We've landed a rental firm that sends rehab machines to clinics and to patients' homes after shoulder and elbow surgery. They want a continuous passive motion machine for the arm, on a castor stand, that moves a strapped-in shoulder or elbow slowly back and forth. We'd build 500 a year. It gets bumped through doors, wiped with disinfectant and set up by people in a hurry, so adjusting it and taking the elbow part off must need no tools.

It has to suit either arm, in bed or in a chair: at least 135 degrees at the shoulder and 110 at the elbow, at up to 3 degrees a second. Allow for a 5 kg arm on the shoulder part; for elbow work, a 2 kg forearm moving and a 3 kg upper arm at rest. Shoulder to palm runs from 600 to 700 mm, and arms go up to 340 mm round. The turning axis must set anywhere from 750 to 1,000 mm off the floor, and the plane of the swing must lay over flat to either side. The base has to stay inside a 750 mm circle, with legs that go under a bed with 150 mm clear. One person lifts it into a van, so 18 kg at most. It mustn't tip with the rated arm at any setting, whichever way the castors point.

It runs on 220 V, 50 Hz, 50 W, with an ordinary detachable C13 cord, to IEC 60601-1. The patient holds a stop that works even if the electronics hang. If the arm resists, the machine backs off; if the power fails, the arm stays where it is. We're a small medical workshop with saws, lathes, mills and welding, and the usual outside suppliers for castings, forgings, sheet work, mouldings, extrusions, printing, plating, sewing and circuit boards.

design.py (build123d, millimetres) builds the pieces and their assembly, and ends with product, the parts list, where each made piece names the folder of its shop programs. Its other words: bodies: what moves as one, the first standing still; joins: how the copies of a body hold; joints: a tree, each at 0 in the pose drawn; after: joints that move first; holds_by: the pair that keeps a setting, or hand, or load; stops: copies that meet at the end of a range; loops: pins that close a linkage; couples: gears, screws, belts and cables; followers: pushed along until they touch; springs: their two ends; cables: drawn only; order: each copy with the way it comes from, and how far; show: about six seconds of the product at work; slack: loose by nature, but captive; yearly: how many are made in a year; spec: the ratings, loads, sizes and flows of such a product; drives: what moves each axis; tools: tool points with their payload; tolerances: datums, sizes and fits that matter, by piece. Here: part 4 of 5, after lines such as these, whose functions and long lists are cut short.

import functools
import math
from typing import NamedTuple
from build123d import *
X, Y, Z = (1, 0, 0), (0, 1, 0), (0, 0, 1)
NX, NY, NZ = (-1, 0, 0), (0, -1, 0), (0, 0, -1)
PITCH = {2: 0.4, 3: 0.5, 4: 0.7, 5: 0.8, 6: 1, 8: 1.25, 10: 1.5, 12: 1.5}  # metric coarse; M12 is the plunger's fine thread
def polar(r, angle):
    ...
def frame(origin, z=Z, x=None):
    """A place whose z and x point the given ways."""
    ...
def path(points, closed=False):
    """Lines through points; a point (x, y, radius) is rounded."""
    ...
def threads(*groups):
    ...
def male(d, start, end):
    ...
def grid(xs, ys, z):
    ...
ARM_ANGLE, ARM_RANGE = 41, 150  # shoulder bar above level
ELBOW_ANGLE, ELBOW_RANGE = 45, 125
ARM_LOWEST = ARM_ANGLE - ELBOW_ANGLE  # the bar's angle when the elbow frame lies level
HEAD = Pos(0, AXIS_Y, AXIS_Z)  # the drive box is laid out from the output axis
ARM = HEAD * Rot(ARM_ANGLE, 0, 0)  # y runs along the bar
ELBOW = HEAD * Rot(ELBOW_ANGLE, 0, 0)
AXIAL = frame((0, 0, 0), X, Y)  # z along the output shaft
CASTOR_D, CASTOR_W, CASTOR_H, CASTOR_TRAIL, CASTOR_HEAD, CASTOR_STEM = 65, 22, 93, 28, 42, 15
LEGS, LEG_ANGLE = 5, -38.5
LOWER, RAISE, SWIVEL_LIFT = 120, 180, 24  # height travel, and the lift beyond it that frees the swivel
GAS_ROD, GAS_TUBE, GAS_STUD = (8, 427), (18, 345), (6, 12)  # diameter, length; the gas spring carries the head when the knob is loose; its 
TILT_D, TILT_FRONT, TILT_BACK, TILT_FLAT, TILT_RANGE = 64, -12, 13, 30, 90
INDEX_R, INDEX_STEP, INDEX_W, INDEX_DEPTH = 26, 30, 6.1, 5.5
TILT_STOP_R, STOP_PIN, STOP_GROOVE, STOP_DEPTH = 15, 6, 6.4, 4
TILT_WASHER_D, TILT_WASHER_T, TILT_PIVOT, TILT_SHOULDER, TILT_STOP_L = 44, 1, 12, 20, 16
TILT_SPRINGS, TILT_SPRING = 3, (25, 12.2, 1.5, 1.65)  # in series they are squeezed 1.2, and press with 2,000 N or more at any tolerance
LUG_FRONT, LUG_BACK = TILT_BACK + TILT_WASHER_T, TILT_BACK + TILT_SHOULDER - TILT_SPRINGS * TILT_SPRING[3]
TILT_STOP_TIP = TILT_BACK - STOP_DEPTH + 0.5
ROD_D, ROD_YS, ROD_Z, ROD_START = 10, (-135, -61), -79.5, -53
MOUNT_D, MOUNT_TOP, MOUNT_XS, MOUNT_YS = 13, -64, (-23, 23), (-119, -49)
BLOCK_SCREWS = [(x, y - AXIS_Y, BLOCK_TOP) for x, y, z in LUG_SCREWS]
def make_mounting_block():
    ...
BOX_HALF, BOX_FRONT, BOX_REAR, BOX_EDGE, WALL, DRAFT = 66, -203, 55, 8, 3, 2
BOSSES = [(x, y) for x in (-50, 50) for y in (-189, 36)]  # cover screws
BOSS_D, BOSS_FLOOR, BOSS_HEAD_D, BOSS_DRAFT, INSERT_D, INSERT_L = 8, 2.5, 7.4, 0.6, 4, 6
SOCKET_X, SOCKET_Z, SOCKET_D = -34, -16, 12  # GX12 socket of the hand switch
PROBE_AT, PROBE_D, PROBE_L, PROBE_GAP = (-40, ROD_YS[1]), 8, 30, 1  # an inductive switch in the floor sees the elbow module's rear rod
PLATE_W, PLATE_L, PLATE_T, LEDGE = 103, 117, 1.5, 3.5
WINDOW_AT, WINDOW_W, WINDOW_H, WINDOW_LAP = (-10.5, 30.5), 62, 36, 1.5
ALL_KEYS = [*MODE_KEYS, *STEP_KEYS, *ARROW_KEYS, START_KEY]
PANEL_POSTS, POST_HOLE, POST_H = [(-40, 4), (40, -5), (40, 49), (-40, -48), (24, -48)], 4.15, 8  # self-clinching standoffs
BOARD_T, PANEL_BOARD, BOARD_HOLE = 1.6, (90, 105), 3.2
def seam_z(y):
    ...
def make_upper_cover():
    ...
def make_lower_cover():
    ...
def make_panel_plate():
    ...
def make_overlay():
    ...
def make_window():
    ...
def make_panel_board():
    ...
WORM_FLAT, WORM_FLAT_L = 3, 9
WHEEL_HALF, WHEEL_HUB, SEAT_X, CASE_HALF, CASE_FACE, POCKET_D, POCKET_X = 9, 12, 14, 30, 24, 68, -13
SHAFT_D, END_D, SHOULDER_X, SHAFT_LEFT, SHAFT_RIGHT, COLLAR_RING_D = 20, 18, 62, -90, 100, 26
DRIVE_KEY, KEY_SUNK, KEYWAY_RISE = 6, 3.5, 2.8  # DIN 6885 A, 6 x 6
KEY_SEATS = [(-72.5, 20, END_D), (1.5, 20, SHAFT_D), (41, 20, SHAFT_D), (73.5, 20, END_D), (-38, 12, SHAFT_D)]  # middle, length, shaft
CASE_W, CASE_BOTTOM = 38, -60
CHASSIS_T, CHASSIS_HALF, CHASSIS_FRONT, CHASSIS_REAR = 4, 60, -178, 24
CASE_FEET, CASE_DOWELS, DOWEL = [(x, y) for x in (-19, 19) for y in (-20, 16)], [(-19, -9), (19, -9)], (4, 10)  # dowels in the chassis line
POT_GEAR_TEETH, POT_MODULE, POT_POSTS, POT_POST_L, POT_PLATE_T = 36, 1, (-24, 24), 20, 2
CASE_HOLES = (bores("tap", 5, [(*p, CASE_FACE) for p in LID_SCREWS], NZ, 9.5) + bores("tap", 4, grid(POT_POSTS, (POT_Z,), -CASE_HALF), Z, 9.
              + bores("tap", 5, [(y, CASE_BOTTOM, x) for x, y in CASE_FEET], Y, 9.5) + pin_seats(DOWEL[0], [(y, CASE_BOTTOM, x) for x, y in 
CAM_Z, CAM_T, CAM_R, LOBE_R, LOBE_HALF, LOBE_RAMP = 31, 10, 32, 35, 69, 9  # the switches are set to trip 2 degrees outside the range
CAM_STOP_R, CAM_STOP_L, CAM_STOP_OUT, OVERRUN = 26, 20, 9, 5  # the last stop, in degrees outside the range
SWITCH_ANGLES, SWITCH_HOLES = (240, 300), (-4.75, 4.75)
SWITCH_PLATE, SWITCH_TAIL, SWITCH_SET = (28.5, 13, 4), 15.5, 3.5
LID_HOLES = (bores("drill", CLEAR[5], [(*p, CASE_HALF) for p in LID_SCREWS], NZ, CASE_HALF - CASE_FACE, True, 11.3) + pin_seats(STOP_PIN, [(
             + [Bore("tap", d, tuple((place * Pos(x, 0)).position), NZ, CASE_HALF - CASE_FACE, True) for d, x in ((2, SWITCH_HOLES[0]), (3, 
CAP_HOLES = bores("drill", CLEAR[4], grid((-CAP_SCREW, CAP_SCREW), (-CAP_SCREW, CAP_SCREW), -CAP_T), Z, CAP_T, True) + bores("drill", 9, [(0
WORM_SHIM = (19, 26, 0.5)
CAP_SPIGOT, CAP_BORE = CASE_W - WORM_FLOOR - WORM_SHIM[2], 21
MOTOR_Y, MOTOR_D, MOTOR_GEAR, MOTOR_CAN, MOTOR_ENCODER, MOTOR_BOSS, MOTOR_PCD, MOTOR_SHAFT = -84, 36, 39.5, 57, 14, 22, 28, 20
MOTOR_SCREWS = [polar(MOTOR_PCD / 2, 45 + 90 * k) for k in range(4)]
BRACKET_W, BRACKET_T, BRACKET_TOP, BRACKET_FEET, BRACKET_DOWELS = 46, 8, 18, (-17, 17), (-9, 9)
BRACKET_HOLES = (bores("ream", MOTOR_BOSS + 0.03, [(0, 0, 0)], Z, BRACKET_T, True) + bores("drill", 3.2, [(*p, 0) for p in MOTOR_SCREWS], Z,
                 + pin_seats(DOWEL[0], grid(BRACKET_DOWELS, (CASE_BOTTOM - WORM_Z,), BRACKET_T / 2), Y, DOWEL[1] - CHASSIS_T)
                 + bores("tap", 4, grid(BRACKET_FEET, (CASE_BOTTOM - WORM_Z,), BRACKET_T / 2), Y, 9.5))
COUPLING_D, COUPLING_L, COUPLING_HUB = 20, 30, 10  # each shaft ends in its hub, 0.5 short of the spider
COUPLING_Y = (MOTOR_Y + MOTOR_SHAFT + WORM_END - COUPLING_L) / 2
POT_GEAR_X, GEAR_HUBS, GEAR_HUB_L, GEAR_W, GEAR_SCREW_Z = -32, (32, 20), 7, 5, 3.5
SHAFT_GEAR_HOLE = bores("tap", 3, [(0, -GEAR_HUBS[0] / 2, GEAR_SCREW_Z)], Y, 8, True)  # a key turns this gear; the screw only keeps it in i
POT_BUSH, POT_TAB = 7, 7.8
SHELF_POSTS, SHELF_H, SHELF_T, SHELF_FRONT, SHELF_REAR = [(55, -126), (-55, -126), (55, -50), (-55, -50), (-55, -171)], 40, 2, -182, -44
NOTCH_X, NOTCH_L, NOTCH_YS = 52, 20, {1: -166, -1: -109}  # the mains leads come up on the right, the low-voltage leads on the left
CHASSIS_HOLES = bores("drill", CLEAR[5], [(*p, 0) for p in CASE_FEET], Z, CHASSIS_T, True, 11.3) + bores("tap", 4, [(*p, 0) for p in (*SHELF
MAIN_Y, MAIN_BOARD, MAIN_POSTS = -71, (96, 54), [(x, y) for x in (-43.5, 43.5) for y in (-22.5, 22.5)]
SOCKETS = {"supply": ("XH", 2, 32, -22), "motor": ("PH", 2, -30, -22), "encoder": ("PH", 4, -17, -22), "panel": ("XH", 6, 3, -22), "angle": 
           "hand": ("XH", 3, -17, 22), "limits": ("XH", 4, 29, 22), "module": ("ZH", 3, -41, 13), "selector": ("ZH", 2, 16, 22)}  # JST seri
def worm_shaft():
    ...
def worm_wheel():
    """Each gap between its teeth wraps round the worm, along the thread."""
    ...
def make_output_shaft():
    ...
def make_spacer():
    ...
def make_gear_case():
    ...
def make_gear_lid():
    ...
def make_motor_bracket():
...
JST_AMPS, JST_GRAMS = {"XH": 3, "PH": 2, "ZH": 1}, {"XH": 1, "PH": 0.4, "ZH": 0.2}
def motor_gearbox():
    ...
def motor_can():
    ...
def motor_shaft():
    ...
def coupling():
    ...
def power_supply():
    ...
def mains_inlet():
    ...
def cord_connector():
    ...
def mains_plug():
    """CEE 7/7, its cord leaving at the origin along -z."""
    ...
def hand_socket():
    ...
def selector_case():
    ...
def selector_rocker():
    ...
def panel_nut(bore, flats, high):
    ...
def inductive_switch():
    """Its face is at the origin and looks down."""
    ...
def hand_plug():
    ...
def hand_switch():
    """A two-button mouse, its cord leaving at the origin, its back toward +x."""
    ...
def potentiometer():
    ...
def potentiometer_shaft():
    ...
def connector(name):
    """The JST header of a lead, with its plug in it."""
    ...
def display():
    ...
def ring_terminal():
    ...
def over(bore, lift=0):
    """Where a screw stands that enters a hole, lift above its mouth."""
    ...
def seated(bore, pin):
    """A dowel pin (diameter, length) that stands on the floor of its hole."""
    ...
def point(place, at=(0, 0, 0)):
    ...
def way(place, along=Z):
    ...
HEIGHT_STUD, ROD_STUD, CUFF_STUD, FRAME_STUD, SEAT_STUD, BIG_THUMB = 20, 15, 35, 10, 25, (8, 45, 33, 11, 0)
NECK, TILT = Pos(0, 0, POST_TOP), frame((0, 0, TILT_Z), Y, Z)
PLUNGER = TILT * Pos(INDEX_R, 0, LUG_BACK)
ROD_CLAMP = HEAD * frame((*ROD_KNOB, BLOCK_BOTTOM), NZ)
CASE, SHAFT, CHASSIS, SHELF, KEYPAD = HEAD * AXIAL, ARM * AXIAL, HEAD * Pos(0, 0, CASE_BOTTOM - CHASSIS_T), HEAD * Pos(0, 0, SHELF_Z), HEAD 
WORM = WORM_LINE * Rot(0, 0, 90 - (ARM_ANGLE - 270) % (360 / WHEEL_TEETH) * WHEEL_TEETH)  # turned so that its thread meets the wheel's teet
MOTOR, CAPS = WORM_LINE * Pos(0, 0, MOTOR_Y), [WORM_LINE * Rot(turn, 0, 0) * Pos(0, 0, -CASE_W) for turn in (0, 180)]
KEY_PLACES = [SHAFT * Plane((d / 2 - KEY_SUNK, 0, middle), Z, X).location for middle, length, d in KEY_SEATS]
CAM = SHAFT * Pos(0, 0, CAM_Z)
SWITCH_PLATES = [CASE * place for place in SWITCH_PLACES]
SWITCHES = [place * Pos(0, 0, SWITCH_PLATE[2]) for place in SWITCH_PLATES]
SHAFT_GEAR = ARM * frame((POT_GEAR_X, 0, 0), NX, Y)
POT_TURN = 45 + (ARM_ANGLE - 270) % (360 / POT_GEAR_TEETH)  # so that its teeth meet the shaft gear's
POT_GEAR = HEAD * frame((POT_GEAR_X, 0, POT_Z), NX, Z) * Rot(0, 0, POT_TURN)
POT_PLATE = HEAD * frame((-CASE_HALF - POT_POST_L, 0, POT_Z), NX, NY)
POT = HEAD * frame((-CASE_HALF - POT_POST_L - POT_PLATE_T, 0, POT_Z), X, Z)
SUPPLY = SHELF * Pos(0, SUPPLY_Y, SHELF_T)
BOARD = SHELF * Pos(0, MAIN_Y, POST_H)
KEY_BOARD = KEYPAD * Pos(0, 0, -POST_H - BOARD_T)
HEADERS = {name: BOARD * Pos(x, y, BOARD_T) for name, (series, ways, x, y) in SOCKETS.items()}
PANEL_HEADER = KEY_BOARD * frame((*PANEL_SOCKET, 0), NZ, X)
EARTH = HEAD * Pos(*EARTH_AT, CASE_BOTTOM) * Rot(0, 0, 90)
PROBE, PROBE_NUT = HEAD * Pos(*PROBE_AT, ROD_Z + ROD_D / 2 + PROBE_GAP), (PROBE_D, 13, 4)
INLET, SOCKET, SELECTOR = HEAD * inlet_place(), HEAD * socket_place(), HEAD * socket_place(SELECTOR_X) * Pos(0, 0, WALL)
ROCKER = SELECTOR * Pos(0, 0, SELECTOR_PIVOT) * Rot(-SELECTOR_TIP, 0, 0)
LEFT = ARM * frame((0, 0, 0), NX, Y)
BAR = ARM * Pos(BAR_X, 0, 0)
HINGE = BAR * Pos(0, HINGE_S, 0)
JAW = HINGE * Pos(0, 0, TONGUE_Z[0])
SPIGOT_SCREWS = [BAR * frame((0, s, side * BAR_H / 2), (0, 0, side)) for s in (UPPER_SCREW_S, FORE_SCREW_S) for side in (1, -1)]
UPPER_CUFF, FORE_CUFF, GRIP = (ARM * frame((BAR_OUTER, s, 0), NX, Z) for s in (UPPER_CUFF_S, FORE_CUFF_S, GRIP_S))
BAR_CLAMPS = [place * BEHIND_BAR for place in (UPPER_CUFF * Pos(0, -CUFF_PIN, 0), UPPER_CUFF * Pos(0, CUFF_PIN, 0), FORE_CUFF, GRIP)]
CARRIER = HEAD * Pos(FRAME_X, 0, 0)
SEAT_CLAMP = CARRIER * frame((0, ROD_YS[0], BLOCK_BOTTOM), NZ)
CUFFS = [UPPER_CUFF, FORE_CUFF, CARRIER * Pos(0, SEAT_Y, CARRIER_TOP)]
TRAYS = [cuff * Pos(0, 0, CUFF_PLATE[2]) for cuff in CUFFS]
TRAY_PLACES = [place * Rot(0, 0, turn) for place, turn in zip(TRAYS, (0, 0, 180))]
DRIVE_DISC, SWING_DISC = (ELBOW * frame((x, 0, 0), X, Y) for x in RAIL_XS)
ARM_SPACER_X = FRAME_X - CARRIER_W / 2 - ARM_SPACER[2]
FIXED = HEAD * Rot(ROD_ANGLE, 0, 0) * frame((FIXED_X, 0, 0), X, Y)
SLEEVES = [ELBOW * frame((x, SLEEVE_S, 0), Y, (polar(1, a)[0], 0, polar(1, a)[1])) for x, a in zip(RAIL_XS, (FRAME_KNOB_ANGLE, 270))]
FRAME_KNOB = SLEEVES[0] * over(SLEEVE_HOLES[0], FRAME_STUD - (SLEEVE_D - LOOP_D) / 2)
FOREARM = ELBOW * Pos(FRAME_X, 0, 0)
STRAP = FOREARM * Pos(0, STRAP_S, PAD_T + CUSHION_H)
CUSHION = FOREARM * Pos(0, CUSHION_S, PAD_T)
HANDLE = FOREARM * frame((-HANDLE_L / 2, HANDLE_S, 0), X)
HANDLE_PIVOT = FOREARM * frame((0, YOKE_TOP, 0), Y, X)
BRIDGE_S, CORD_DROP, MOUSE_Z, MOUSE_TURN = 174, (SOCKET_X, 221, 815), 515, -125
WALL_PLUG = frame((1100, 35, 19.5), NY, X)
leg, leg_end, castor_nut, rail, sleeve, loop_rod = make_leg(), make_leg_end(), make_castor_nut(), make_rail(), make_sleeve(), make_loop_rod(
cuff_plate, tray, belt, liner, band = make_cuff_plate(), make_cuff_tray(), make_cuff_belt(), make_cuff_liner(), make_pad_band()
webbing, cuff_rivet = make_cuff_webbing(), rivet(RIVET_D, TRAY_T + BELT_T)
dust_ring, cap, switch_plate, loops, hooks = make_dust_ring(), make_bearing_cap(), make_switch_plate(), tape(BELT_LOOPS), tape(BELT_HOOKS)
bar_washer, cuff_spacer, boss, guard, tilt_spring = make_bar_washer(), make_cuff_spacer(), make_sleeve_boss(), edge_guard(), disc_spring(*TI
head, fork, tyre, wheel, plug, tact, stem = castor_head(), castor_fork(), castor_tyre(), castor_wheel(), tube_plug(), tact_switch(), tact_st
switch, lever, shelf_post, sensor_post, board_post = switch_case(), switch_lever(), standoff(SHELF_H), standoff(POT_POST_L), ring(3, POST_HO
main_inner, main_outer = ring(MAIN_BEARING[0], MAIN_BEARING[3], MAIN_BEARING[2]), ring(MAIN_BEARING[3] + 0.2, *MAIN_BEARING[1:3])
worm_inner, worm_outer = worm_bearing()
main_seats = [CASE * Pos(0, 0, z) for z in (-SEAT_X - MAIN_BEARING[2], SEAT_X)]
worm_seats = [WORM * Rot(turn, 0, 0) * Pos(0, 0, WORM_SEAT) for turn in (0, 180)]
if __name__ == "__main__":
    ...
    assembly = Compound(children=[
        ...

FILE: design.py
        TILT * Pos(TILT_STOP_R, 0, TILT_STOP_TIP) * dowel(STOP_PIN, TILT_STOP_L),  # Tilt stop pin-1
        *[TILT * Pos(0, 0, LUG_BACK + (k + k % 2) * TILT_SPRING[3]) * Rot(180 * k, 0, 0) * tilt_spring for k in range(TILT_SPRINGS)],  # Tilt spring
        TILT * Pos(0, 0, TILT_BACK) * shoulder_screw(TILT_PIVOT, TILT_SHOULDER),  # Tilt screw-1
        PLUNGER * plunger_body(),  # Plunger body-1
        PLUNGER * plunger_pin(),  # Plunger pin-1
        HEAD * make_mounting_block(),  # Mounting block-1
        *[HEAD * Pos(x, y, z - 8.5) * screw("ISO4762", 8, 20) for x, y, z in BLOCK_SCREWS],  # Block screw
        ROD_CLAMP * ring(*WASHERS[5]),  # Rod knob washer-1
        ROD_CLAMP * Pos(0, 0, WASHERS[5][2]) * star_knob(25),  # Rod knob-1
        ROD_CLAMP * Pos(0, 0, WASHERS[5][2]) * knob_stud(25, 5, ROD_STUD),  # Rod knob stud-1
        HEAD * make_lower_cover(),  # Lower cover-1
        HEAD * make_upper_cover(),  # Upper cover-1
        *[HEAD * frame((x, y, seam_z(y) - BOSS_FLOOR), NZ) * screw("ISO7045", 3, 8) for x, y in BOSSES],  # Cover screw
        *[HEAD * frame((x, y, seam_z(y)), NZ) * heat_set_insert() for x, y in BOSSES],  # Cover insert
        KEYPAD * Pos(0, 0, -PLATE_T) * make_panel_plate(),  # Panel plate-1
        KEYPAD * make_overlay(),  # Overlay-1
        KEYPAD * Pos(*WINDOW_AT, -PLATE_T) * make_window(),  # Window-1
        *[KEYPAD * frame((*p, 0), NZ) * board_post for p in PANEL_POSTS],  # Panel standoff
        KEY_BOARD * make_panel_board(),  # Panel board-1
        *[KEY_BOARD * Pos(*p, BOARD_T) * tact for p in ALL_KEYS],  # Key switch
        *[KEY_BOARD * Pos(*p, BOARD_T) * stem for p in ALL_KEYS],  # Key stem
        KEY_BOARD * Pos(*WINDOW_AT, BOARD_T) * display(),  # Display-1
        PANEL_HEADER * connector("panel"),  # Keypad connector-1
        *[KEY_BOARD * frame((*p, 0), NZ) * screw("ISO7045", 3, 8) for p in PANEL_POSTS],  # Panel screw
        CHASSIS * make_chassis(),  # Chassis-1
        *[HEAD * Pos(p) * screw("ISO4762", 6, 16) for p in grid(MOUNT_XS, MOUNT_YS, CASE_BOTTOM)],  # Chassis screw
        CASE * make_gear_case(),  # Gear case-1
        *[CHASSIS * over(hole) * screw("ISO10642", 5, 12) for hole in CHASSIS_HOLES[:4]],  # Case screw
        *[CASE * seated(hole, DOWEL) for hole in CASE_HOLES[-2:]],  # Case dowel
        PROBE * inductive_switch(),  # Module switch-1
        *[CHASSIS * Pos(*PROBE_AT, z) * panel_nut(*PROBE_NUT) for z in (-PROBE_NUT[2], CHASSIS_T)],  # Module switch nut
        CASE * make_gear_lid(),  # Gear lid-1
        *[CASE * over(hole) * screw("ISO10642", 5, 14) for hole in LID_HOLES[:3]],  # Lid screw
        *[place * cap for place in CAPS],  # Bearing cap
        *[place * Pos(0, 0, CAP_SPIGOT) * ring(*WORM_SHIM) for place in CAPS],  # Worm shim
        *[place * over(hole) * screw("ISO7380", 4, 12) for place in CAPS for hole in CAP_HOLES[:4]],  # Cap screw
        WORM * worm_shaft(),  # Worm-1
        *[place * worm_inner for place in worm_seats],  # Worm bearing inner ring
        *[place * worm_outer for place in worm_seats],  # Worm bearing outer ring
        SHAFT * make_output_shaft(),  # Output shaft-1
        SHAFT * worm_wheel(),  # Worm wheel-1
        SHAFT * Pos(0, 0, WHEEL_HUB) * make_spacer(),  # Spacer-1
        *[place * main_inner for place in main_seats],  # Main bearing inner ring
        *[place * main_outer for place in main_seats],  # Main bearing outer ring
        *[KEY_PLACES[k] * parallel_key(KEY_SEATS[k][1]) for k in (0, 1, 3)],  # Drive key
        KEY_PLACES[2] * parallel_key(KEY_SEATS[2][1]),  # Cam key-1
        CAM * make_limit_cam(),  # Limit cam-1
        CAM * frame((SHAFT_D / 2 - KEY_SUNK + DRIVE_KEY + 12, 0, CAM_T / 2), X) * set_screw(5, 12),  # Cam set screw-1
        CASE * seated(LID_HOLES[3], (STOP_PIN, CAM_STOP_L)),  # Cam stop pin-1
        *[place * switch for place in SWITCHES],  # Limit switch
        *[place * lever for place in SWITCHES],  # Limit switch lever
        *[place * switch_plate for place in SWITCH_PLATES],  # Switch plate
        *[place * Pos(SWITCH_HOLES[0], 0, SWITCH_T) * screw("ISO7045", 2, 16) for place in SWITCHES],  # Switch pivot screw
        *[place * Pos(SWITCH_HOLES[1], 0, SWITCH_T) * screw("ISO7045", 2, 10) for place in SWITCHES],  # Switch screw
        *[place * Pos(SWITCH_TAIL, 0, 0) * screw("ISO7045", 3, 8) for place in SWITCHES],  # Switch lock screw
        SHAFT_GEAR * make_shaft_gear(),  # Shaft gear-1
        KEY_PLACES[4] * parallel_key(KEY_SEATS[4][1]),  # Gear key-1
        SHAFT_GEAR * over(SHAFT_GEAR_HOLE[0], -0.02) * set_screw(3, 6),  # Gear set screw-1
        POT_GEAR * make_sensor_gear(),  # Sensor gear-1
        POT_GEAR * frame((9.5, 0, GEAR_SCREW_Z), X) * set_screw(3, 8),  # Sensor set screw-1
        POT * potentiometer(),  # Potentiometer-1
        POT * Rot(0, 0, -POT_TURN) * potentiometer_shaft(),  # Potentiometer shaft-1
        POT * Pos(0, 0, POT_PLATE_T) * panel_nut(POT_BUSH, 10, 2),  # Potentiometer nut-1
        POT_PLATE * make_sensor_bracket(),  # Sensor bracket-1
        *[POT_PLATE * Pos(x, 0, -POT_POST_L) * sensor_post for x in POT_POSTS],  # Sensor standoff
        *[POT_PLATE * Pos(x, 0, POT_PLATE_T) * screw("ISO7045", 4, 8) for x in POT_POSTS],  # Sensor screw
        MOTOR * make_motor_bracket(),  # Motor bracket-1
        *[MOTOR * over(hole, CHASSIS_T) * screw("ISO7380", 4, 12) for hole in BRACKET_HOLES[-2:]],  # Bracket screw
        *[MOTOR * seated(hole, DOWEL) for hole in BRACKET_HOLES[-4:-2]],  # Bracket dowel
        MOTOR * motor_gearbox(),  # Motor gearhead-1
        MOTOR * motor_can(),  # Motor-1
        WORM * Pos(0, 0, MOTOR_Y) * motor_shaft(),  # Motor shaft-1
        *[MOTOR * Pos(*p, BRACKET_T) * screw("ISO4762", 3, 14) for p in MOTOR_SCREWS],  # Motor screw
        WORM * Pos(0, 0, COUPLING_Y) * coupling(),  # Coupling-1
        *[WORM * Pos(0, 0, COUPLING_Y) * over(hole, WORM_FLAT + 6 - COUPLING_D / 2) * set_screw(4, 6) for hole in COUPLING_SCREWS],  # Coupling set screw
        EARTH * ring_terminal(),  # Earth terminal-1
        EARTH * Pos(0, 0, TAG_T) * ring(*SPRING_WASHER),  # Earth washer-1
        EARTH * Pos(0, 0, TAG_T + SPRING_WASHER[2]) * screw("ISO7045", 4, 6),  # Earth screw-1
        *[HEAD * Pos(*p, CASE_BOTTOM) * shelf_post for p in SHELF_POSTS],  # Shelf standoff
        SHELF * make_shelf(),  # Shelf-1
        *[SHELF * Pos(0, NOTCH_YS[side]) * Rot(0, 0, turn) * guard for side, turn in ((1, 0), (-1, 180))],  # Edge guard
        *[SHELF * Pos(*p, SHELF_T) * screw("ISO7045", 4, 8) for p in SHELF_POSTS],  # Shelf screw
        SUPPLY * power_supply(),  # Power supply-1
        *[SUPPLY * over(hole, SHELF_T) * screw("ISO7045", 3, 4) for hole in SUPPLY_THREADS],  # Supply screw
        *[BOARD * Pos(*p, -POST_H) * board_post for p in MAIN_POSTS],  # Board standoff
        BOARD * make_main_board(),  # Main board-1
        *[BOARD * Pos(*p, BOARD_T) * screw("ISO7045", 3, 8) for p in MAIN_POSTS],  # Board screw
        HEADERS["supply"] * connector("supply"),  # Supply connector-1
        HEADERS["motor"] * connector("motor"),  # Motor connector-1
        HEADERS["encoder"] * connector("encoder"),  # Encoder connector-1
        HEADERS["panel"] * connector("panel"),  # Panel connector-1
        HEADERS["angle"] * connector("angle"),  # Angle connector-1
        HEADERS["hand"] * connector("hand"),  # Hand connector-1
        HEADERS["limits"] * connector("limits"),  # Limits connector-1
        HEADERS["module"] * connector("module"),  # Module connector-1
        HEADERS["selector"] * connector("selector"),  # Selector connector-1
        INLET * mains_inlet(),  # Mains inlet-1
        INLET * cord_connector(),  # Cord connector-1
        WALL_PLUG * mains_plug(),  # Mains plug-1
        SOCKET * hand_socket(),  # Hand socket-1
        SOCKET * Pos(0, 0, WALL) * panel_nut(SOCKET_D, 14, 2),  # Hand socket nut-1
        SOCKET * hand_plug(),  # Hand plug-1
        SELECTOR * selector_case(),  # Torque selector-1
        ROCKER * selector_rocker(),  # Selector rocker-1
        Pos(*CORD_DROP[:2], MOUSE_Z) * Rot(0, 0, MOUSE_TURN) * hand_switch(),  # Hand switch-1
        LEFT * make_shoulder_hub(),  # Shoulder hub-1
        LEFT * make_bar_saddle(),  # Bar saddle-1
        *[LEFT * seated(hole, CLOCK_PIN) for hole in CLOCK_PIN_SEATS],  # Saddle pin
        SHAFT * make_elbow_hub(),  # Elbow hub-1
        *[place * frame((0, END_D / 2 + 12, HUB_SCREW_Z), Y) * set_screw(4, 12) for place in (LEFT, SHAFT)],  # Hub set screw
        *[place * Pos(0, 0, HUB_BACK - DUST_T) * dust_ring for place in (LEFT, SHAFT)],  # Dust ring
        LEFT * Pos(0, 0, -BAR_OUTER) * make_clamp_washer(),  # Clamp washer-1
        LEFT * Pos(0, 0, CLAMP_WASHER_T - BAR_OUTER) * thumb_screw(*BIG_THUMB),  # Clamp screw-1
        BAR * AXIAL * make_drive_block(),  # Drive block-1
        *[SHAFT * Pos(s, 0, BAR_INNER + DRIVE_PIN_OUT - DRIVE_PIN_L) * dowel(DRIVE_PIN, DRIVE_PIN_L) for s in DRIVE_PIN_SS],  # Drive pin
        BAR * make_upper_bar(),  # Upper bar-1
        BAR * make_forearm_bar(),  # Forearm bar-1
        *[BAR * frame((0, s, 0), out, X) * plug for s, out in ((BAR_START, NY), (BAR_END, Y))],  # Bar plug
        HINGE * make_hinge_fork(),  # Hinge fork-1
        HINGE * make_hinge_tongue(),  # Hinge tongue-1
        HINGE * Pos(0, 0, HINGE_BUSH_Z) * ring(*HINGE_BUSH),  # Hinge bush-1
        JAW * make_hinge_jaw(),  # Hinge jaw-1
        *[JAW * seated(hole, JAW_PIN) for hole in JAW_HOLES[1:]],  # Jaw pin
        JAW * make_jaw_spring(),  # Jaw spring-1
        JAW * frame((0, 0, -JAW_T), NZ) * thumb_screw(*BIG_THUMB),  # Clamp screw-2
        *[place * screw("ISO7380", 5, 10) for place in SPIGOT_SCREWS],  # Bar screw
        GRIP * make_grip_core(),  # Grip core-1
        GRIP * rubber_grip(),  # Grip-1
        *[place * Pos(0, 0, -BAR_WASHER_T) * bar_washer for place in BAR_CLAMPS[2:]],  # Bar washer
        BAR_CLAMPS[3] * thumb_screw(6, 40, 20, 5, 6),  # Grip screw-1
        *[place * cuff_plate for place in CUFFS],  # Cuff plate
        *[place * tray for place in TRAY_PLACES],  # Cuff tray
        *[place * TRAY_SIDE * webbing for place in TRAY_PLACES],  # Cuff webbing
        *[place * TRAY_SIDE * Pos(0, y, BELT_T) * cuff_rivet for place in TRAY_PLACES for y in RIVET_YS],  # Cuff rivet
        *[place * Pos(*p, TRAY_T) * screw("ISO7380", 4, 8) for place in TRAYS for p in CUFF_SCREWS],  # Tray screw
        *[place * Pos(0, 0, TRAY_T) * belt for place in TRAYS],  # Cuff belt
        *[place * Pos(0, 0, TRAY_T) * loops for place in TRAYS],  # Cuff loop tape
        *[place * Pos(0, 0, TRAY_T) * hooks for place in TRAYS],  # Cuff hook tape
        *[place * Pos(0, 0, TRAY_T + BELT_T) * liner for place in TRAYS],  # Cuff liner
        *[place * Pos(0, 0, -CUFF_SPACER_L) * cuff_spacer for place in BAR_CLAMPS[:2]],  # Cuff spacer
        *[place * thumb_screw(6, CUFF_STUD, 20, 5, 6) for place in BAR_CLAMPS[:2]],  # Cuff screw
        *[place * set_screw(6, 16) for place in (TRAYS[1] * Pos(0, CUFF_PIN, 0), TRAYS[2])],  # Cuff guide pin
        BAR_CLAMPS[2] * star_knob(32),  # Cuff knob-1
        BAR_CLAMPS[2] * knob_stud(32, 6, CUFF_STUD),  # Cuff knob stud-1
        CARRIER * make_seat_carrier(),  # Seat carrier-1
        *[CARRIER * frame((CARRIER_SET_X, y, ROD_Z + ROD_D / 2 + 5)) * set_screw(5, 5) for y in ROD_YS],  # Carrier set screw
        SEAT_CLAMP * star_knob(32),  # Seat knob-1
        SEAT_CLAMP * knob_stud(32, 6, SEAT_STUD),  # Seat knob stud-1
        HEAD * frame((0, ROD_YS[0], ROD_Z), X) * make_front_rod(),  # Front rod-1
        HEAD * Pos(0, ROD_YS[1], ROD_Z) * Rot(ROD_ANGLE + 180, 0, 0) * make_rear_rod(),  # Rear rod-1
        FIXED * make_fixed_disc(),  # Fixed disc-1
        FIXED * over(FIXED_HOLES[1]) * set_screw(4, 4),  # Disc set screw-1
        *[SHAFT * seated(hole, ELBOW_PIN) for hole in ELBOW_PIN_SEATS],  # Elbow pin
        DRIVE_DISC * Pos(0, 0, DISC_BOSS_TOP) * thumb_screw(*ELBOW_THUMB),  # Elbow screw-1
        DRIVE_DISC * make_drive_disc(),  # Drive disc-1
        DRIVE_DISC * seated(ELBOW_STOP_SEAT[0], (STOP_PIN, ELBOW_STOP_L)),  # Elbow stop pin-1
        CASE * Pos(0, 0, ARM_SPACER_X - STOP_ARM_T) * make_stop_arm(),  # Stop arm-1
        HEAD * frame((ARM_SPACER_X, ROD_YS[1], ROD_Z), X) * ring(*ARM_SPACER),  # Arm spacer-1
        SWING_DISC * make_swing_disc(),  # Swing disc-1
        SWING_DISC * Pos(0, 0, DISC_T / 2) * ring(ELBOW_PIVOT + 0.2, 20, 1),  # Pivot washer-1
        SWING_DISC * Pos(0, 0, DISC_T / 2) * shoulder_screw(ELBOW_PIVOT, ELBOW_SHOULDER),  # Pivot screw-1
        *[ELBOW * frame((x, RAIL_START, 0), Y, X) * rail for x in RAIL_XS],  # Rail
        *[place * frame(RAIL_PIN_HOLES[1].at, NY, Z) * spring_pin(*RAIL_PIN) for place in (DRIVE_DISC, SWING_DISC)],  # Rail pin
        *[place * sleeve for place in SLEEVES],  # Sleeve
        *[place * over(SLEEVE_HOLES[1]) * boss for place in SLEEVES],  # Sleeve boss
        FRAME_KNOB * star_knob(32),  # Loop knob-1
        FRAME_KNOB * knob_stud(32, 5, FRAME_STUD),  # Loop knob stud-1
        SLEEVES[1] * frame((LOOP_D / 2 - LOOP_FLAT + 8.1, 0, SLEEVE_SCREW), X) * set_screw(5, 8),  # Loop stop screw-1
        FOREARM * frame((0, BRIDGE_S, 0), NY, X) * make_bridge(),  # Bridge-1
        CUSHION * make_pad_plate(),  # Pad plate-1
        CUSHION * Pos(0, 0, PAD_PLATE_T) * make_pad_foam(),  # Pad foam-1
        CUSHION * make_pad_cover(),  # Pad cover-1
        *[FOREARM * Pos(0, s, 0) * band for s in BAND_SS],  # Pad band
        STRAP * make_forearm_belt(),  # Forearm belt-1
        STRAP * tape(STRAP_LOOPS),  # Forearm loop tape-1
        STRAP * tape(STRAP_HOOKS),  # Forearm hook tape-1
        *[FOREARM * Pos(0, LOOP_TIP, 0) * Rot(0, turn, 0) * loop_rod for turn in (180, 0)],  # Loop rod
        FOREARM * frame((0, SWIVEL_S, 0), Y, X) * make_swivel_boss(),  # Swivel boss-1
        FOREARM * make_yoke(),  # Yoke-1

        HANDLE_PIVOT * ring(*SWIVEL_WASHER),  # Swivel washer-1
        HANDLE_PIVOT * Pos(0, 0, SWIVEL_WASHER[2]) * shoulder_screw(SWIVEL_PIN, 16),  # Swivel screw-1
        HANDLE_PIVOT * frame((0, 0, -YOKE_T), NZ) * lock_nut(6),  # Swivel nut-1
        HANDLE * make_handle_core(),  # Handle core-1
        HANDLE * foam_grip(),  # Handle grip-1
        *[HANDLE * over(hole, YOKE_T) * screw("ISO7380", 5, 12) for hole in HANDLE_HOLES],  # Handle screw
    ])


# ---------------------------------------------------------------- product
def made(name, material, finish, folder=None):
    return {name: {"folder": folder or name.lower().replace(" ", "_"), "material": material, "finish": finish}}


def standard(name, size, finish="zinc steel"):
    return {name: {"bought": size, "finish": finish}}


def unit(name, sold_as, material, finish, grams, thread=()):
    return {name: {"bought": sold_as, "material": material, "finish": finish, "grams": grams, **({"threads": list(thread)} if thread else {})}}


def hardened_pin(name, d, length):
    return unit(name, f"hardened dowel pin {d} m6 x {length}, steel, ISO 8734", "hardened steel, 60 HRC", "steel", round(d * d * length / 162, 1))


def belt_tape(name, kind, points):
    length = round(path(points).length, -1)
    return unit(name, f"{kind} tape, {TAPE_W} wide, {length:.0f} long, to sew on", "fabric", "#232227 fabric", round(length / 60, 1))


def knob(name, d, thread, length):
    sold_as = f"star knob {d}, M{thread}x{length} stud, DIN 6336"
    return unit(name, sold_as, "PA6-GF30", "black plastic", round(d**3 / 3600)) | unit(name + " stud", sold_as, "steel", "zinc steel", round(thread**2 * (length + 14) / 160), male(thread, 0, -length))


def female(d, pitch, start, end):
    return [{"male": False, "d": d, "pitch": pitch, "from": (0, 0, start), "to": (0, 0, end)}]


def some(name, first, last=None):
    """The copies first to last of a piece, or its first few."""
    return [f"{name}-{k}" for k in (range(first, last + 1) if last else range(1, first + 1))]


def one(*names):
    return [f"{name}-1" for name in names]


def cuff(k):
    return [f"Cuff plate-{k}", f"Cuff tray-{k}", f"Cuff belt-{k}", f"Cuff loop tape-{k}", f"Cuff hook tape-{k}", f"Cuff liner-{k}", f"Cuff webbing-{k}",
            *some("Cuff rivet", 2 * k - 1, 2 * k), *some("Tray screw", 4 * k - 3, 4 * k)]


def put(copies, side=None, travel=30, **more):
    copies = [copies] if isinstance(copies, str) else copies
    return {"put": copies, **({"from": side, "travel": travel} if side else {}), **more}


def group(name, steps, side, travel, **more):
    return [{"group": name, "steps": steps}, put("@" + name, side, travel, **more)]


def cuff_steps(k):
    out, inward = way(CUFFS[k - 1]), way(TRAY_PLACES[k - 1] * TRAY_SIDE)
    tray = group(f"tray {k}", [put(f"Cuff tray-{k}"), put(f"Cuff webbing-{k}", inward, 10), put(some("Cuff rivet", 2 * k - 1, 2 * k), inward, 10)], out, 30)
    return [put(f"Cuff plate-{k}"), *([put(f"Cuff guide pin-{k - 1}", out)] if k > 1 else []), *tray, put(some("Tray screw", 4 * k - 3, 4 * k), out),
            *[put(f"Cuff {name}-{k}", in_place="threaded") for name in ("belt", "loop tape", "hook tape")], put(f"Cuff liner-{k}", way(CUFFS[k - 1], Y), 100)]


def hinge(name, on, moves, place, along=Z, at=(0, 0, 0), **more):
    return {"name": name, "type": "hinge", "on": on, "moves": moves, "at": point(place, at), "axis": way(place, along), **more}


def slide(name, on, moves, place, along, travel, **more):
    return {"name": name, "type": "slide", "on": on, "moves": moves, "at": point(place), "axis": way(place, along), "range": travel, **more}


def course(start, points, finish):
    """A cable's points between its two ends, each heading from the one before to the one after."""
    line = [start[0], *points, finish[0]]
    return [start, *[(p, tuple((Vector(c) - Vector(a)).normalized())) for a, p, c in zip(line, points, line[2:])], finish]


def lead(d, colour, start, *points):
    """A cable inside the drive box."""
    return {"d": d, "finish": colour + " plastic", "through": [["head", *p] for p in (start, *points)]}


def end(place, at, along):
    return point(place, at), way(place, along)


def via(x, y, z, along):
    return end(HEAD, (x, y, z), along)


def plugged(name, pin=None):
    """A cable's end in a plug of the main board: in the middle, or at one pin."""
    series, ways = SOCKETS[name][:2]
    return end(HEADERS[name], (JST_PITCH[series] * (pin - (ways + 1) / 2) if pin else 0, 0, JST_MATED[series]), NZ)


def terminal(k, along):
    return end(SUPPLY * Pos(SUPPLY_TERMINALS[k]), (3, 0, 0), along)


def tab(name):
    return end(INLET, (*INLET_TABS[name], -INLET_DEEP - 8), NZ)


STEEL, STAINLESS, ALLOY, BLACK, SILVER = "mild steel S235", "stainless steel 304", "aluminium 6061-T6", "black paint", "aluminium"
CASTOR = "swivel castor 65 x 22, M10 x 15 stem, brake, 50 kg"
PLUNGER_UNIT = "index plunger M12x1.5 x 14, pin 6, travel 6"
GEAR_MOTOR = "planetary gear motor, 36 mm gearhead 100:1, 24 V 1 A, 32 rpm at 3 N m (45 unloaded), encoder with side plug"
WORM_UNIT = "angular contact ball bearing 7000, 10 x 26 x 8, sealed"
GAS_UNIT = "gas spring 8/18, stroke 305, length 742, 80 N, M6 stud on the tube, plain rod end"
POT_UNIT = "10k linear conductive-plastic potentiometer, 16 mm body, M7 bush, 6 mm D shaft"
SWITCH_UNIT = "roller-lever microswitch 20 x 10 x 6.4, 250 V 5 A, solder tags"
TACT_UNIT = "tactile switch 6 x 6 x 8.5, surface mount, 3.5 N, 12 V 50 mA"
SOCKET_UNIT = "GX12 three-pin panel socket with nut, 125 V 5 A"
SELECTOR_UNIT = "rectangular rocker switch 15 x 10.5, cut-out 13.5 x 8.5, 1-pole, 3 A, gold contacts, snap-in, 3 mm"
CORD_SET = "mains cord set 250 V 10 A, 3 x 0.75 mm2, 2.5 m, CEE 7/7 plug to angled C13 connector"
ALONG, ACROSS, RAILS, FACE = way(ARM, Y), way(ARM), way(ELBOW, Y), way(KEYPAD)
BACK, UNDER, BEHIND_FACE = way(ARM, NY), way(ARM, NZ), way(KEYPAD, NZ)
SHOULDER_RANGE, JAW_TURNS, CHEEK = [ARM_LOWEST - ARM_ANGLE, ARM_RANGE - ARM_ANGLE], 360 * JAW_LIFT / PITCH[8], HINGE_HALF - FORK_GAP[1]
ELBOW_STOPS = [-ELBOW_OVERRUN - ELBOW_ANGLE, ELBOW_RANGE + ELBOW_OVERRUN - ELBOW_ANGLE]
RELEASES = {"height.slide": RAISE + SWIVEL_LIFT, "plunger": PLUNGER_TRAVEL, "hinge screw": JAW_TURNS}
SETTINGS = {"height.turn": 360 / LEGS, "tilt": -INDEX_STEP, "upper arm length": 30, "arm hinge": 2 * HINGE_STEP, "grip": -40, "forearm length": 30, "handle": 60}
CASTORS = range(1, LEGS + 1)
HANK_TOP, HANK_TURNS, HANK_PITCH, HANK_R = 740, 12, 8.5, 6  # the spare cord of the hand switch, wound round itself
HANK = [["hand switch", (CORD_DROP[0] + x, CORD_DROP[1] + y, HANK_TOP - HANK_PITCH * k / 4), (-y, x, -HANK_PITCH / math.tau)] for k in range(4 * HANK_TURNS + 1) for x, y in [polar(HANK_R, 90 * k)]]
CORD_LINE = [(96, 19, 754), (126, 16, 749), (144, 9, 725), (152, 0, 658), (177, 0, 610), (222, 5, 545), (264, 25, 410), (351, 60, 300), (463, 132, 150), (556, 178, 40), (596, 168, 6), (612, 126, 3.3), (659, 81, 3.3), (698, 8, 3.3),
             (766, 8, 3.3), (868, 52, 3.3), (948, 40, 3.3), (1017, 45, 12), (1070, 72, 40)]

product = {
    "name": "Shoulder and elbow CPM machine",
    "yearly": 500,
    "pieces": {
        **made("Column", STEEL, BLACK), **made("Column key", STEEL, "steel"), **made("Base hub", STEEL, BLACK), **made("Foot plate", STEEL, BLACK),
        **made("Leg", STEEL, BLACK), **made("Leg end", STEEL, BLACK), **made("Castor nut", STEEL, BLACK),
        **made("Guide bush", "acetal (POM)", "black plastic"), **made("Pressure pad", "brass C360", "brass"), **made("Collar", ALLOY, SILVER),
        **made("Inner column", STAINLESS, "chrome"), **made("Stop ring", ALLOY, SILVER), **made("Neck", "steel C45", "chrome"),
        **made("Tilt disc", ALLOY, SILVER), **made("Tilt washer", "phenolic laminate", "brown plastic"), **made("Tilt bracket", ALLOY, SILVER), **made("Mounting block", ALLOY, SILVER),
        **made("Lower cover", "ABS V0", "white plastic"), **made("Upper cover", "ABS V0", "white plastic"), **made("Panel plate", "aluminium 5052-H32", SILVER),
        **made("Overlay", "PET", "#8fe6bd plastic"), **made("Window", "acrylic", "#26262a plastic"),
        **made("Panel board", "FR4", "green plastic"), **made("Main board", "FR4", "green plastic"),
        **made("Chassis", "steel C45", "zinc steel"), **made("Shelf", "aluminium 5052-H32", SILVER), **made("Sensor bracket", "aluminium 5052-H32", SILVER),
        **made("Gear case", ALLOY, SILVER), **made("Gear lid", ALLOY, SILVER), **made("Bearing cap", ALLOY, SILVER), **made("Motor bracket", ALLOY, SILVER), **made("Limit cam", ALLOY, SILVER),
        **made("Output shaft", "steel C45", "steel"), **made("Spacer", "steel C45", "steel"), **made("Switch plate", ALLOY, SILVER), **made("Jaw spring", "spring steel", "steel"),
        **made("Shaft gear", "acetal (POM)", "white plastic"), **made("Sensor gear", "acetal (POM)", "white plastic"),
        **made("Shoulder hub", ALLOY, SILVER), **made("Elbow hub", ALLOY, SILVER), **made("Dust ring", "felt", "black felt"), **made("Clamp washer", "acetal (POM)", "black plastic"),
        **made("Upper bar", "aluminium 6063-T6", SILVER), **made("Forearm bar", "aluminium 6063-T6", SILVER), **made("Hinge fork", ALLOY, SILVER), **made("Hinge tongue", ALLOY, SILVER),
        **made("Bar saddle", ALLOY, SILVER), **made("Drive block", ALLOY, SILVER), **made("Hinge jaw", ALLOY, SILVER), **made("Bar washer", STAINLESS, "stainless steel"), **made("Cuff spacer", ALLOY, SILVER),
        **made("Grip core", ALLOY, SILVER), **made("Cuff plate", ALLOY, SILVER), **made("Cuff tray", "aluminium 5052-H32", BLACK),
        **made("Cuff belt", "fabric", "#232227 fabric"), **made("Cuff webbing", "fabric", "#232227 fabric"), **made("Cuff liner", "foam", "black foam"),
        **made("Seat carrier", ALLOY, SILVER), **made("Front rod", "steel C45", "chrome"), **made("Rear rod", "steel C45", "chrome"),
        **made("Fixed disc", ALLOY, SILVER), **made("Drive disc", ALLOY, SILVER), **made("Swing disc", ALLOY, SILVER), **made("Stop arm", ALLOY, SILVER),
        **made("Rail", "structural steel S355", "chrome"), **made("Sleeve", STEEL, "chrome"), **made("Bridge", STEEL, "chrome"), **made("Pad plate", STEEL, "chrome"),
        **made("Pad foam", "foam", "grey foam"), **made("Pad cover", "leather", "#1f1d21 fabric"), **made("Pad band", "leather", "#1f1d21 fabric"), **made("Forearm belt", "leather", "#1f1d21 fabric"),
        **made("Sleeve boss", STEEL, "chrome"), **made("Loop rod", STAINLESS, "chrome"), **made("Swivel boss", STAINLESS, "chrome"), **made("Yoke", STAINLESS, "stainless steel"), **made("Handle core", ALLOY, SILVER),
        **standard("Collar set screw", "ISO4026 M5x5"), **standard("Ring pin", "ISO2338 5x8"), **standard("Neck screw", "ISO7380 M5x8"), **standard("Neck pin", "ISO2338 5x16"),
        **standard("Block screw", "ISO4762 M8x20"), **standard("Rod knob washer", "ISO7089 M5"), **standard("Cover screw", "ISO7045 M3x8"),
        **standard("Cover insert", "INSERT M3x6", "brass"),
        **standard("Panel standoff", "STANDOFF M3x8"), **standard("Panel screw", "ISO7045 M3x8"), **standard("Chassis screw", "ISO4762 M6x16"), **standard("Case screw", "ISO10642 M5x12"),
        **standard("Lid screw", "ISO10642 M5x14"), **standard("Cap screw", "ISO7380 M4x12"), **standard("Main bearing inner ring", "BEARING 6004", "steel"),
        **standard("Main bearing outer ring", "BEARING 6004", "steel"), **standard("Cam set screw", "ISO4026 M5x12"),
        **standard("Case dowel", "ISO2338 4x10"), **standard("Bracket dowel", "ISO2338 4x10"), **standard("Module switch nut", "ISO4035 M8x1"),
        **standard("Switch pivot screw", "ISO7045 M2x16"), **standard("Switch lock screw", "ISO7045 M3x8"),
        **standard("Switch screw", "ISO7045 M2x10"), **standard("Gear set screw", "ISO4026 M3x6"), **standard("Sensor set screw", "ISO4026 M3x8"),
        **standard("Sensor screw", "ISO7045 M4x8"), **standard("Bracket screw", "ISO7380 M4x12"),
        **standard("Motor screw", "ISO4762 M3x14"), **standard("Coupling set screw", "ISO4026 M4x6"), **standard("Earth screw", "ISO7045 M4x6"), **standard("Shelf screw", "ISO7045 M4x8"),
        **standard("Supply screw", "ISO7045 M3x4"), **standard("Board standoff", "STANDOFF M3x8"), **standard("Board screw", "ISO7045 M3x8"), **standard("Hub set screw", "ISO4026 M4x12"),
        **standard("Bar screw", "ISO7380 M5x10"), **standard("Tray screw", "ISO7380 M4x8"), **standard("Cuff guide pin", "ISO4026 M6x16"),
        **standard("Carrier set screw", "ISO4026 M5x5"), **standard("Disc set screw", "ISO4026 M4x4"),
        **standard("Loop stop screw", "ISO4026 M5x8"), **standard("Swivel nut", "ISO7040 M6"),
        **standard("Handle screw", "ISO7380 M5x12"), **standard("Cuff rivet", "RIVET 3x3.5"),
        **hardened_pin("Tilt stop pin", STOP_PIN, TILT_STOP_L), **hardened_pin("Cam stop pin", STOP_PIN, CAM_STOP_L), **hardened_pin("Drive pin", DRIVE_PIN, DRIVE_PIN_L),
        **hardened_pin("Elbow pin", *ELBOW_PIN), **hardened_pin("Jaw pin", *JAW_PIN), **hardened_pin("Saddle pin", *CLOCK_PIN), **hardened_pin("Elbow stop pin", STOP_PIN, ELBOW_STOP_L),
        **unit("Gas spring tube", GAS_UNIT, STEEL, BLACK, 195, male(GAS_STUD[0], GAS_STUD[1], 0)), **unit("Gas spring rod", GAS_UNIT, "steel C45", "chrome", 168),
        **unit("Worm", "worm shaft of a matched set, 40 centres, module 1.5, one start, right hand, case hardened and ground", "case-hardening steel 16MnCr5", "steel", 111),
        **unit("Worm wheel", "throated worm wheel of a matched set, 40 centres, module 1.5, 40 teeth, CuSn12, bore 20 with keyway, 60 N m", "phosphor bronze", "bronze", 337),
        **belt_tape("Cuff loop tape", "loop", BELT_LOOPS), **belt_tape("Cuff hook tape", "hook", BELT_HOOKS),
        **belt_tape("Forearm loop tape", "loop", STRAP_LOOPS), **belt_tape("Forearm hook tape", "hook", STRAP_HOOKS),
        **unit("Castor head", CASTOR, "steel", "chrome", 42, male(10, CASTOR_STEM, 0)), **unit("Castor fork", CASTOR, "steel", "zinc steel", 110),
        **unit("Castor wheel", CASTOR, "PP", "black plastic", 22), **unit("Castor tyre", CASTOR, "TPE", "#8a888c rubber", 40),
        **knob("Height knob", 40, 8, HEIGHT_STUD), **knob("Rod knob", 25, 5, ROD_STUD), **knob("Cuff knob", 32, 6, CUFF_STUD), **knob("Seat knob", 32, 6, SEAT_STUD), **knob("Loop knob", 32, 5, FRAME_STUD),
        **unit("Tilt spring", "disc spring DIN 2093 A, 25 x 12.2 x 1.5, 2930 N, 2.05 high when free", "spring steel", "blackened steel", 4.4),
        **unit("Tilt screw", "shoulder screw 12 x 20, M10, ISO 7379, 12.9, zinc flake ISO 10683", "alloy steel 12.9", "zinc steel", 41, male(10, 0, -16)),
        **unit("Pivot screw", "shoulder screw 10 x 16, M8, ISO 7379, 12.9, zinc flake ISO 10683", "alloy steel 12.9", "zinc steel", 24, male(8, 0, -13)),
        **unit("Swivel screw", "shoulder screw 8 x 16, M6, ISO 7379, 12.9, zinc flake ISO 10683", "alloy steel 12.9", "zinc steel", 14, male(6, 0, -11)),
        **unit("Swivel washer", "hardened washer 6.4 x 12 x 1.6, 300 HV, ISO 7089", "hardened steel", "zinc steel", 1),
        **unit("Buffer", "round rubber buffer 30 x 50, hole 10, 65 Shore A", "rubber", "black rubber", 36), **unit("Pivot washer", "PTFE washer 10.2 x 20 x 1", "PTFE", "white plastic", 0.5),
        **unit("Rail pin", "slotted spring pin ISO 8752 4 x 24, heavy duty, 11.24 kN", "spring steel", "oiled spring steel", 1.411),
        **unit("Arm spacer", "spacer sleeve 10.2 x 14 x 30, nylon", "PA6", "black plastic", 2.5),
        **unit("Plunger body", PLUNGER_UNIT, "steel", "zinc steel", 14, male(12, 0, -PLUNGER_THREAD)), **unit("Plunger pin", PLUNGER_UNIT, "steel and PA6", "black plastic", 14),
        **unit("Clamp screw", "knurled thumb screw M8 x 45, aluminium head 33 x 11", "steel and aluminium", SILVER, 42, male(8, -20, -45)),
        **unit("Elbow screw", "knurled thumb screw M8 x 20, aluminium head 33 x 8", "steel and aluminium", SILVER, 26, male(8, 0, -20)),
        **unit("Cuff screw", "knurled thumb screw M6 x 35, with collar, head 20 x 11", "steel", "zinc steel", 25, male(6, 0, -CUFF_STUD)),
        **unit("Grip screw", "knurled thumb screw M6 x 40, with collar, head 20 x 11", "steel", "zinc steel", 26, male(6, 0, -40)),
        **unit("Drive key", "parallel key DIN6885 A 6 x 6 x 20, steel C45", "steel C45", "steel", 5.3), **unit("Cam key", "parallel key DIN6885 A 6 x 6 x 20, steel C45", "steel C45", "steel", 5.3),
        **unit("Gear key", "parallel key DIN6885 A 6 x 6 x 12, steel C45", "steel C45", "steel", 3),
        **unit("Shelf standoff", "aluminium hexagon pillar M4, 40 long, male-female", "aluminium", SILVER, 4.5, male(4, 0, -PILLAR_STUD) + female(4, 0.7, SHELF_H, SHELF_H - 8)),
        **unit("Sensor standoff", "aluminium hexagon pillar M4, 20 long, male-female", "aluminium", SILVER, 2.2, male(4, 0, -PILLAR_STUD) + female(4, 0.7, POT_POST_L, POT_POST_L - 8)),
        **unit("Bar plug", "tube end plug for tube 40 x 25 x 2", "polyethylene", "black plastic", 4), **unit("Hinge bush", "sintered bronze bush 8 x 12 x 20", "sintered bronze", "bronze", 8),
        **unit("Grip", "rubber handle grip 24 x 115 with end flanges, bore 18", "rubber", "#232227 rubber", 35), **unit("Handle grip", "foam grip sleeve 24 x 100, for a 16 mm bar", "foam", "black foam", 6),
        **unit("Worm bearing inner ring", WORM_UNIT, "bearing steel 100Cr6", "steel", 6), **unit("Worm bearing outer ring", WORM_UNIT, "bearing steel 100Cr6", "steel", 13),
        **unit("Worm shim", "shim ring 19 x 26 x 0.5, steel, DIN 988", "steel", "steel", 1),
        **unit("Motor gearhead", GEAR_MOTOR, "steel and zinc", "steel", 181.7, threads(MOTOR_THREADS)), **unit("Motor", GEAR_MOTOR, "zinc steel", "zinc steel", 227),
        **unit("Motor shaft", GEAR_MOTOR, "steel C45", "steel", 11), **unit("Coupling", "jaw coupling 20 x 30, bores 8 and 8, 5 N m", "aluminium", SILVER, 19, threads(COUPLING_SCREWS)),
        **unit("Potentiometer", POT_UNIT, "zinc steel", "zinc steel", 6.5, [{**male(6, 0, 7)[0], "d": POT_BUSH, "pitch": 0.75}]), **unit("Potentiometer shaft", POT_UNIT, "aluminium", SILVER, 1.6),
        **unit("Potentiometer nut", POT_UNIT, "brass", "nickel", 0.8, female(POT_BUSH, 0.75, 0, 2)),
        **unit("Limit switch", SWITCH_UNIT, "PBT", "black plastic", 1.6), **unit("Limit switch lever", SWITCH_UNIT, "stainless steel 301", "stainless steel", 0.25),
        **unit("Power supply", "enclosed medical power supply 24 V 50 W, 2.2 A, 99 x 82 x 30, with terminal cover, IEC 60601-1, 2 MOPP", "aluminium", SILVER, 230, threads(SUPPLY_THREADS)),
        **unit("Mains inlet", "IEC appliance inlet with switch and two fuses, C14, 10 A, snap-in, 3 mm", "PA6 V0", "black plastic", 30),
        **unit("Module switch", "inductive proximity switch M8x1 x 30, range 3 mm, PNP normally closed, 24 V 100 mA", "stainless steel 303", "stainless steel", 12,
               [{**male(PROBE_D, 0, PROBE_L - 3)[0], "pitch": 1}]),
        **unit("Cord connector", CORD_SET, "PVC", "black plastic", 35), **unit("Mains plug", CORD_SET, "PVC", "black plastic", 50),
        **unit("Earth terminal", "insulated M4 ring tag, crimped, for two wires of 0.75 mm2", "copper", "tin", 1),
        **unit("Earth washer", "spring lock washer M4, DIN 127 B, 4.1 x 7.6 x 0.9", "zinc steel", "zinc steel", 0.2),
        **unit("Edge guard", "self-adhesive rubber edge trim for 2 mm sheet, 28 long", "rubber", "black rubber", 0.3),
        **unit("Hand socket", SOCKET_UNIT, "zinc", "nickel", 5, [{**male(12, 0, 9.5)[0], "pitch": 1}]), **unit("Hand socket nut", SOCKET_UNIT, "brass", "nickel", 1, female(SOCKET_D, 1, 0, 2)),
        **unit("Hand plug", "GX12 three-pin cable plug with screw ring and cord clamp, 125 V 5 A", "zinc", "nickel", 10, female(SOCKET_D, 1, 5.5, 9.5)),
        **unit("Hand switch", "two-button mouse hand switch, closed stop contact in series with open run contact, 24 V 1 A, 1.5 m cord", "ABS", "#ddd6da plastic", 75),
        **unit("Torque selector", SELECTOR_UNIT, "PA6 V0", "black plastic", 1.6), **unit("Selector rocker", SELECTOR_UNIT, "PA6 V0", "black plastic", 0.3),
        **unit("Key switch", TACT_UNIT, "PA6", "black plastic", 0.2), **unit("Key stem", TACT_UNIT, "PA6", "black plastic", 0.05),
        **unit("Display", "OLED display module 2.42 in, 128 x 64, I2C, 5 V", "glass", "black plastic", 18),
        **unit("Keypad connector", "JST XH header with plug, 6 ways, 3 A, for the panel board", "PA6 V0", "white plastic", 1),
        **{k: v for name, (series, ways, x, y) in SOCKETS.items()
           for k, v in unit(f"{name.title()} connector", f"JST {series} header with plug, {ways} ways, {JST_AMPS[series]} A", "PA6 V0", "white plastic", JST_GRAMS[series]).items()},
    },
    "bodies": {
        "frame": one("Column"),
        **{f"castor {k}": [f"Castor fork-{k}"] for k in CASTORS}, **{f"wheel {k}": [f"Castor wheel-{k}", f"Castor tyre-{k}"] for k in CASTORS},
        "post": one("Inner column", "Stop ring", "Gas spring tube", "Neck", "Tilt disc", "Neck pin", "Tilt screw") + some("Ring pin", 3) + some("Neck screw", 3) + some("Tilt spring", TILT_SPRINGS),
        "head": [*one("Tilt bracket", "Tilt washer", "Tilt stop pin", "Plunger body", "Mounting block", "Rod knob washer", "Rod knob", "Rod knob stud", "Lower cover", "Upper cover", "Panel plate",
                      "Overlay", "Window", "Panel board", "Display", "Keypad connector", "Chassis", "Gear case", "Gear lid", "Module switch", "Cam stop pin", "Potentiometer",
                      "Potentiometer nut", "Sensor bracket", "Motor bracket", "Motor gearhead", "Motor", "Earth terminal", "Earth washer", "Earth screw", "Shelf", "Power supply", "Main board", "Mains inlet",
                      "Cord connector", "Hand socket", "Hand socket nut", "Hand plug", "Seat carrier", "Seat knob", "Seat knob stud", "Front rod", "Rear rod", "Fixed disc",
                      "Disc set screw", "Stop arm", "Arm spacer", "Torque selector", *[f"{name.title()} connector" for name in SOCKETS]),
                 *some("Block screw", 2), *some("Cover screw", 4), *some("Cover insert", 4), *some("Panel standoff", 5), *some("Key switch", 11),
                 *some("Panel screw", 5), *some("Chassis screw", 4), *some("Case screw", 4), *some("Lid screw", 3), *some("Cap screw", 8), *some("Worm bearing outer ring", 2),
                 *some("Bearing cap", 2), *some("Worm shim", 2), *some("Case dowel", 2), *some("Bracket dowel", 2), *some("Module switch nut", 2), *some("Switch plate", 2), *some("Switch pivot screw", 2), *some("Switch lock screw", 2),
                 *some("Main bearing outer ring", 2), *some("Limit switch", 2), *some("Switch screw", 2), *some("Sensor standoff", 2), *some("Sensor screw", 2), *some("Bracket screw", 2),
                 *some("Motor screw", 4), *some("Shelf standoff", 5), *some("Shelf screw", 5), *some("Supply screw", 4), *some("Board standoff", 4), *some("Board screw", 4),
                 *some("Edge guard", 2), *some("Carrier set screw", 2), *cuff(3), "Cuff guide pin-2"],
        **{f"key {k}": [f"Key stem-{k}"] for k in range(1, len(ALL_KEYS) + 1)},
        "plunger": one("Plunger pin"), "selector": one("Selector rocker"),
        "hand switch": one("Hand switch"),
        "worm": one("Worm", "Motor shaft", "Coupling") + some("Coupling set screw", 2) + some("Worm bearing inner ring", 2),
        "sensor": one("Sensor gear", "Potentiometer shaft", "Sensor set screw"),
        "lever 1": ["Limit switch lever-1"], "lever 2": ["Limit switch lever-2"],
        "shaft": [*one("Output shaft", "Worm wheel", "Spacer", "Cam key", "Limit cam", "Cam set screw", "Shaft gear", "Gear set screw", "Shoulder hub", "Elbow hub", "Clamp washer", "Clamp screw",
                       "Elbow screw", "Drive block", "Bar saddle", "Gear key"), *some("Saddle pin", 4), *some("Drive pin", 2), *some("Elbow pin", 2),
                  *some("Main bearing inner ring", 2), *some("Drive key", 3), *some("Hub set screw", 2), *some("Dust ring", 2)],
        "upper arm": [*one("Upper bar", "Bar plug", "Hinge fork"), *some("Cuff spacer", 2), *some("Bar screw", 2), *some("Cuff screw", 2), *cuff(1)],
        "hinge screw": ["Clamp screw-2"], "jaw": one("Hinge jaw", "Jaw spring") + some("Jaw pin", 3),
        "forearm": [*one("Forearm bar", "Hinge tongue", "Hinge bush"), "Bar plug-2", *some("Bar screw", 3, 4)],
        "forearm cuff": one("Cuff guide pin", "Cuff knob", "Cuff knob stud") + cuff(2) + ["Bar washer-1"],
        "grip": one("Grip core", "Grip", "Grip screw") + ["Bar washer-2"],
        "elbow frame": [*one("Drive disc", "Elbow stop pin", "Swing disc", "Pivot washer", "Pivot screw", "Loop knob", "Loop knob stud", "Loop stop screw", "Bridge", "Pad plate", "Pad foam", "Pad cover",
                             "Forearm belt", "Forearm loop tape", "Forearm hook tape"), *some("Rail", 2), *some("Rail pin", 2), *some("Sleeve", 2), *some("Sleeve boss", 2), *some("Pad band", 2)],
        "loop": some("Loop rod", 2) + one("Swivel boss"),
        "handle": one("Yoke", "Swivel screw", "Swivel washer", "Swivel nut", "Handle core", "Handle grip") + some("Handle screw", 2),
    },
    # Thread locker goes on the castor stems, the shoulder screws, the set screws, the neck's three screws and the screws of the drive.
    "joins": [
        ["Base hub-1", "Column-1", "weld"], ["Foot plate-1", "Base hub-1", "weld"], ["Column key-1", "Column-1", "weld"], ["Buffer-1", "Foot plate-1", "glue"], ["Gas spring rod-1", "Foot plate-1", "rests"],
        *[[f"{name}-{k}", "Base hub-1" if name == "Leg" else f"Leg-{k}", "weld"] for k in CASTORS for name in ("Leg", "Leg end", "Castor nut")],
        *[[c, "Stop ring-1", "press"] for c in some("Ring pin", 3)], ["Neck-1", "Tilt disc-1", "press"], ["Neck pin-1", "Tilt disc-1", "press"], ["Tilt stop pin-1", "Tilt bracket-1", "press"],
        ["Front rod-1", "Mounting block-1", "clamp"], ["Mains inlet-1", "Lower cover-1", "snap"], ["Torque selector-1", "Lower cover-1", "snap"],
        ["Cord connector-1", "Mains inlet-1", "press"],  # plugged in by hand
        ["Panel plate-1", "Upper cover-1", "glue"], ["Overlay-1", "Panel plate-1", "glue"], ["Window-1", "Overlay-1", "glue"],  # double-sided tape
        *[[c, "Panel plate-1", "press"] for c in some("Panel standoff", 5)], *[[c, "Shelf-1", "press"] for c in some("Board standoff", 4)], *[[c, "Shelf-1", "glue"] for c in some("Edge guard", 2)],
        *[[c, "Upper cover-1", "press"] for c in some("Cover insert", 4)],  # knurled, and melted in with a hot tip
        *[[c, "Panel board-1", "solder"] for c in some("Key switch", 11) + one("Display", "Keypad connector")], *[[f"{name.title()} connector-1", "Main board-1", "solder"] for name in SOCKETS],
        *[[c, "Worm-1", "press"] for c in some("Worm bearing inner ring", 2)], *[[c, "Output shaft-1", "press"] for c in some("Main bearing inner ring", 2)],
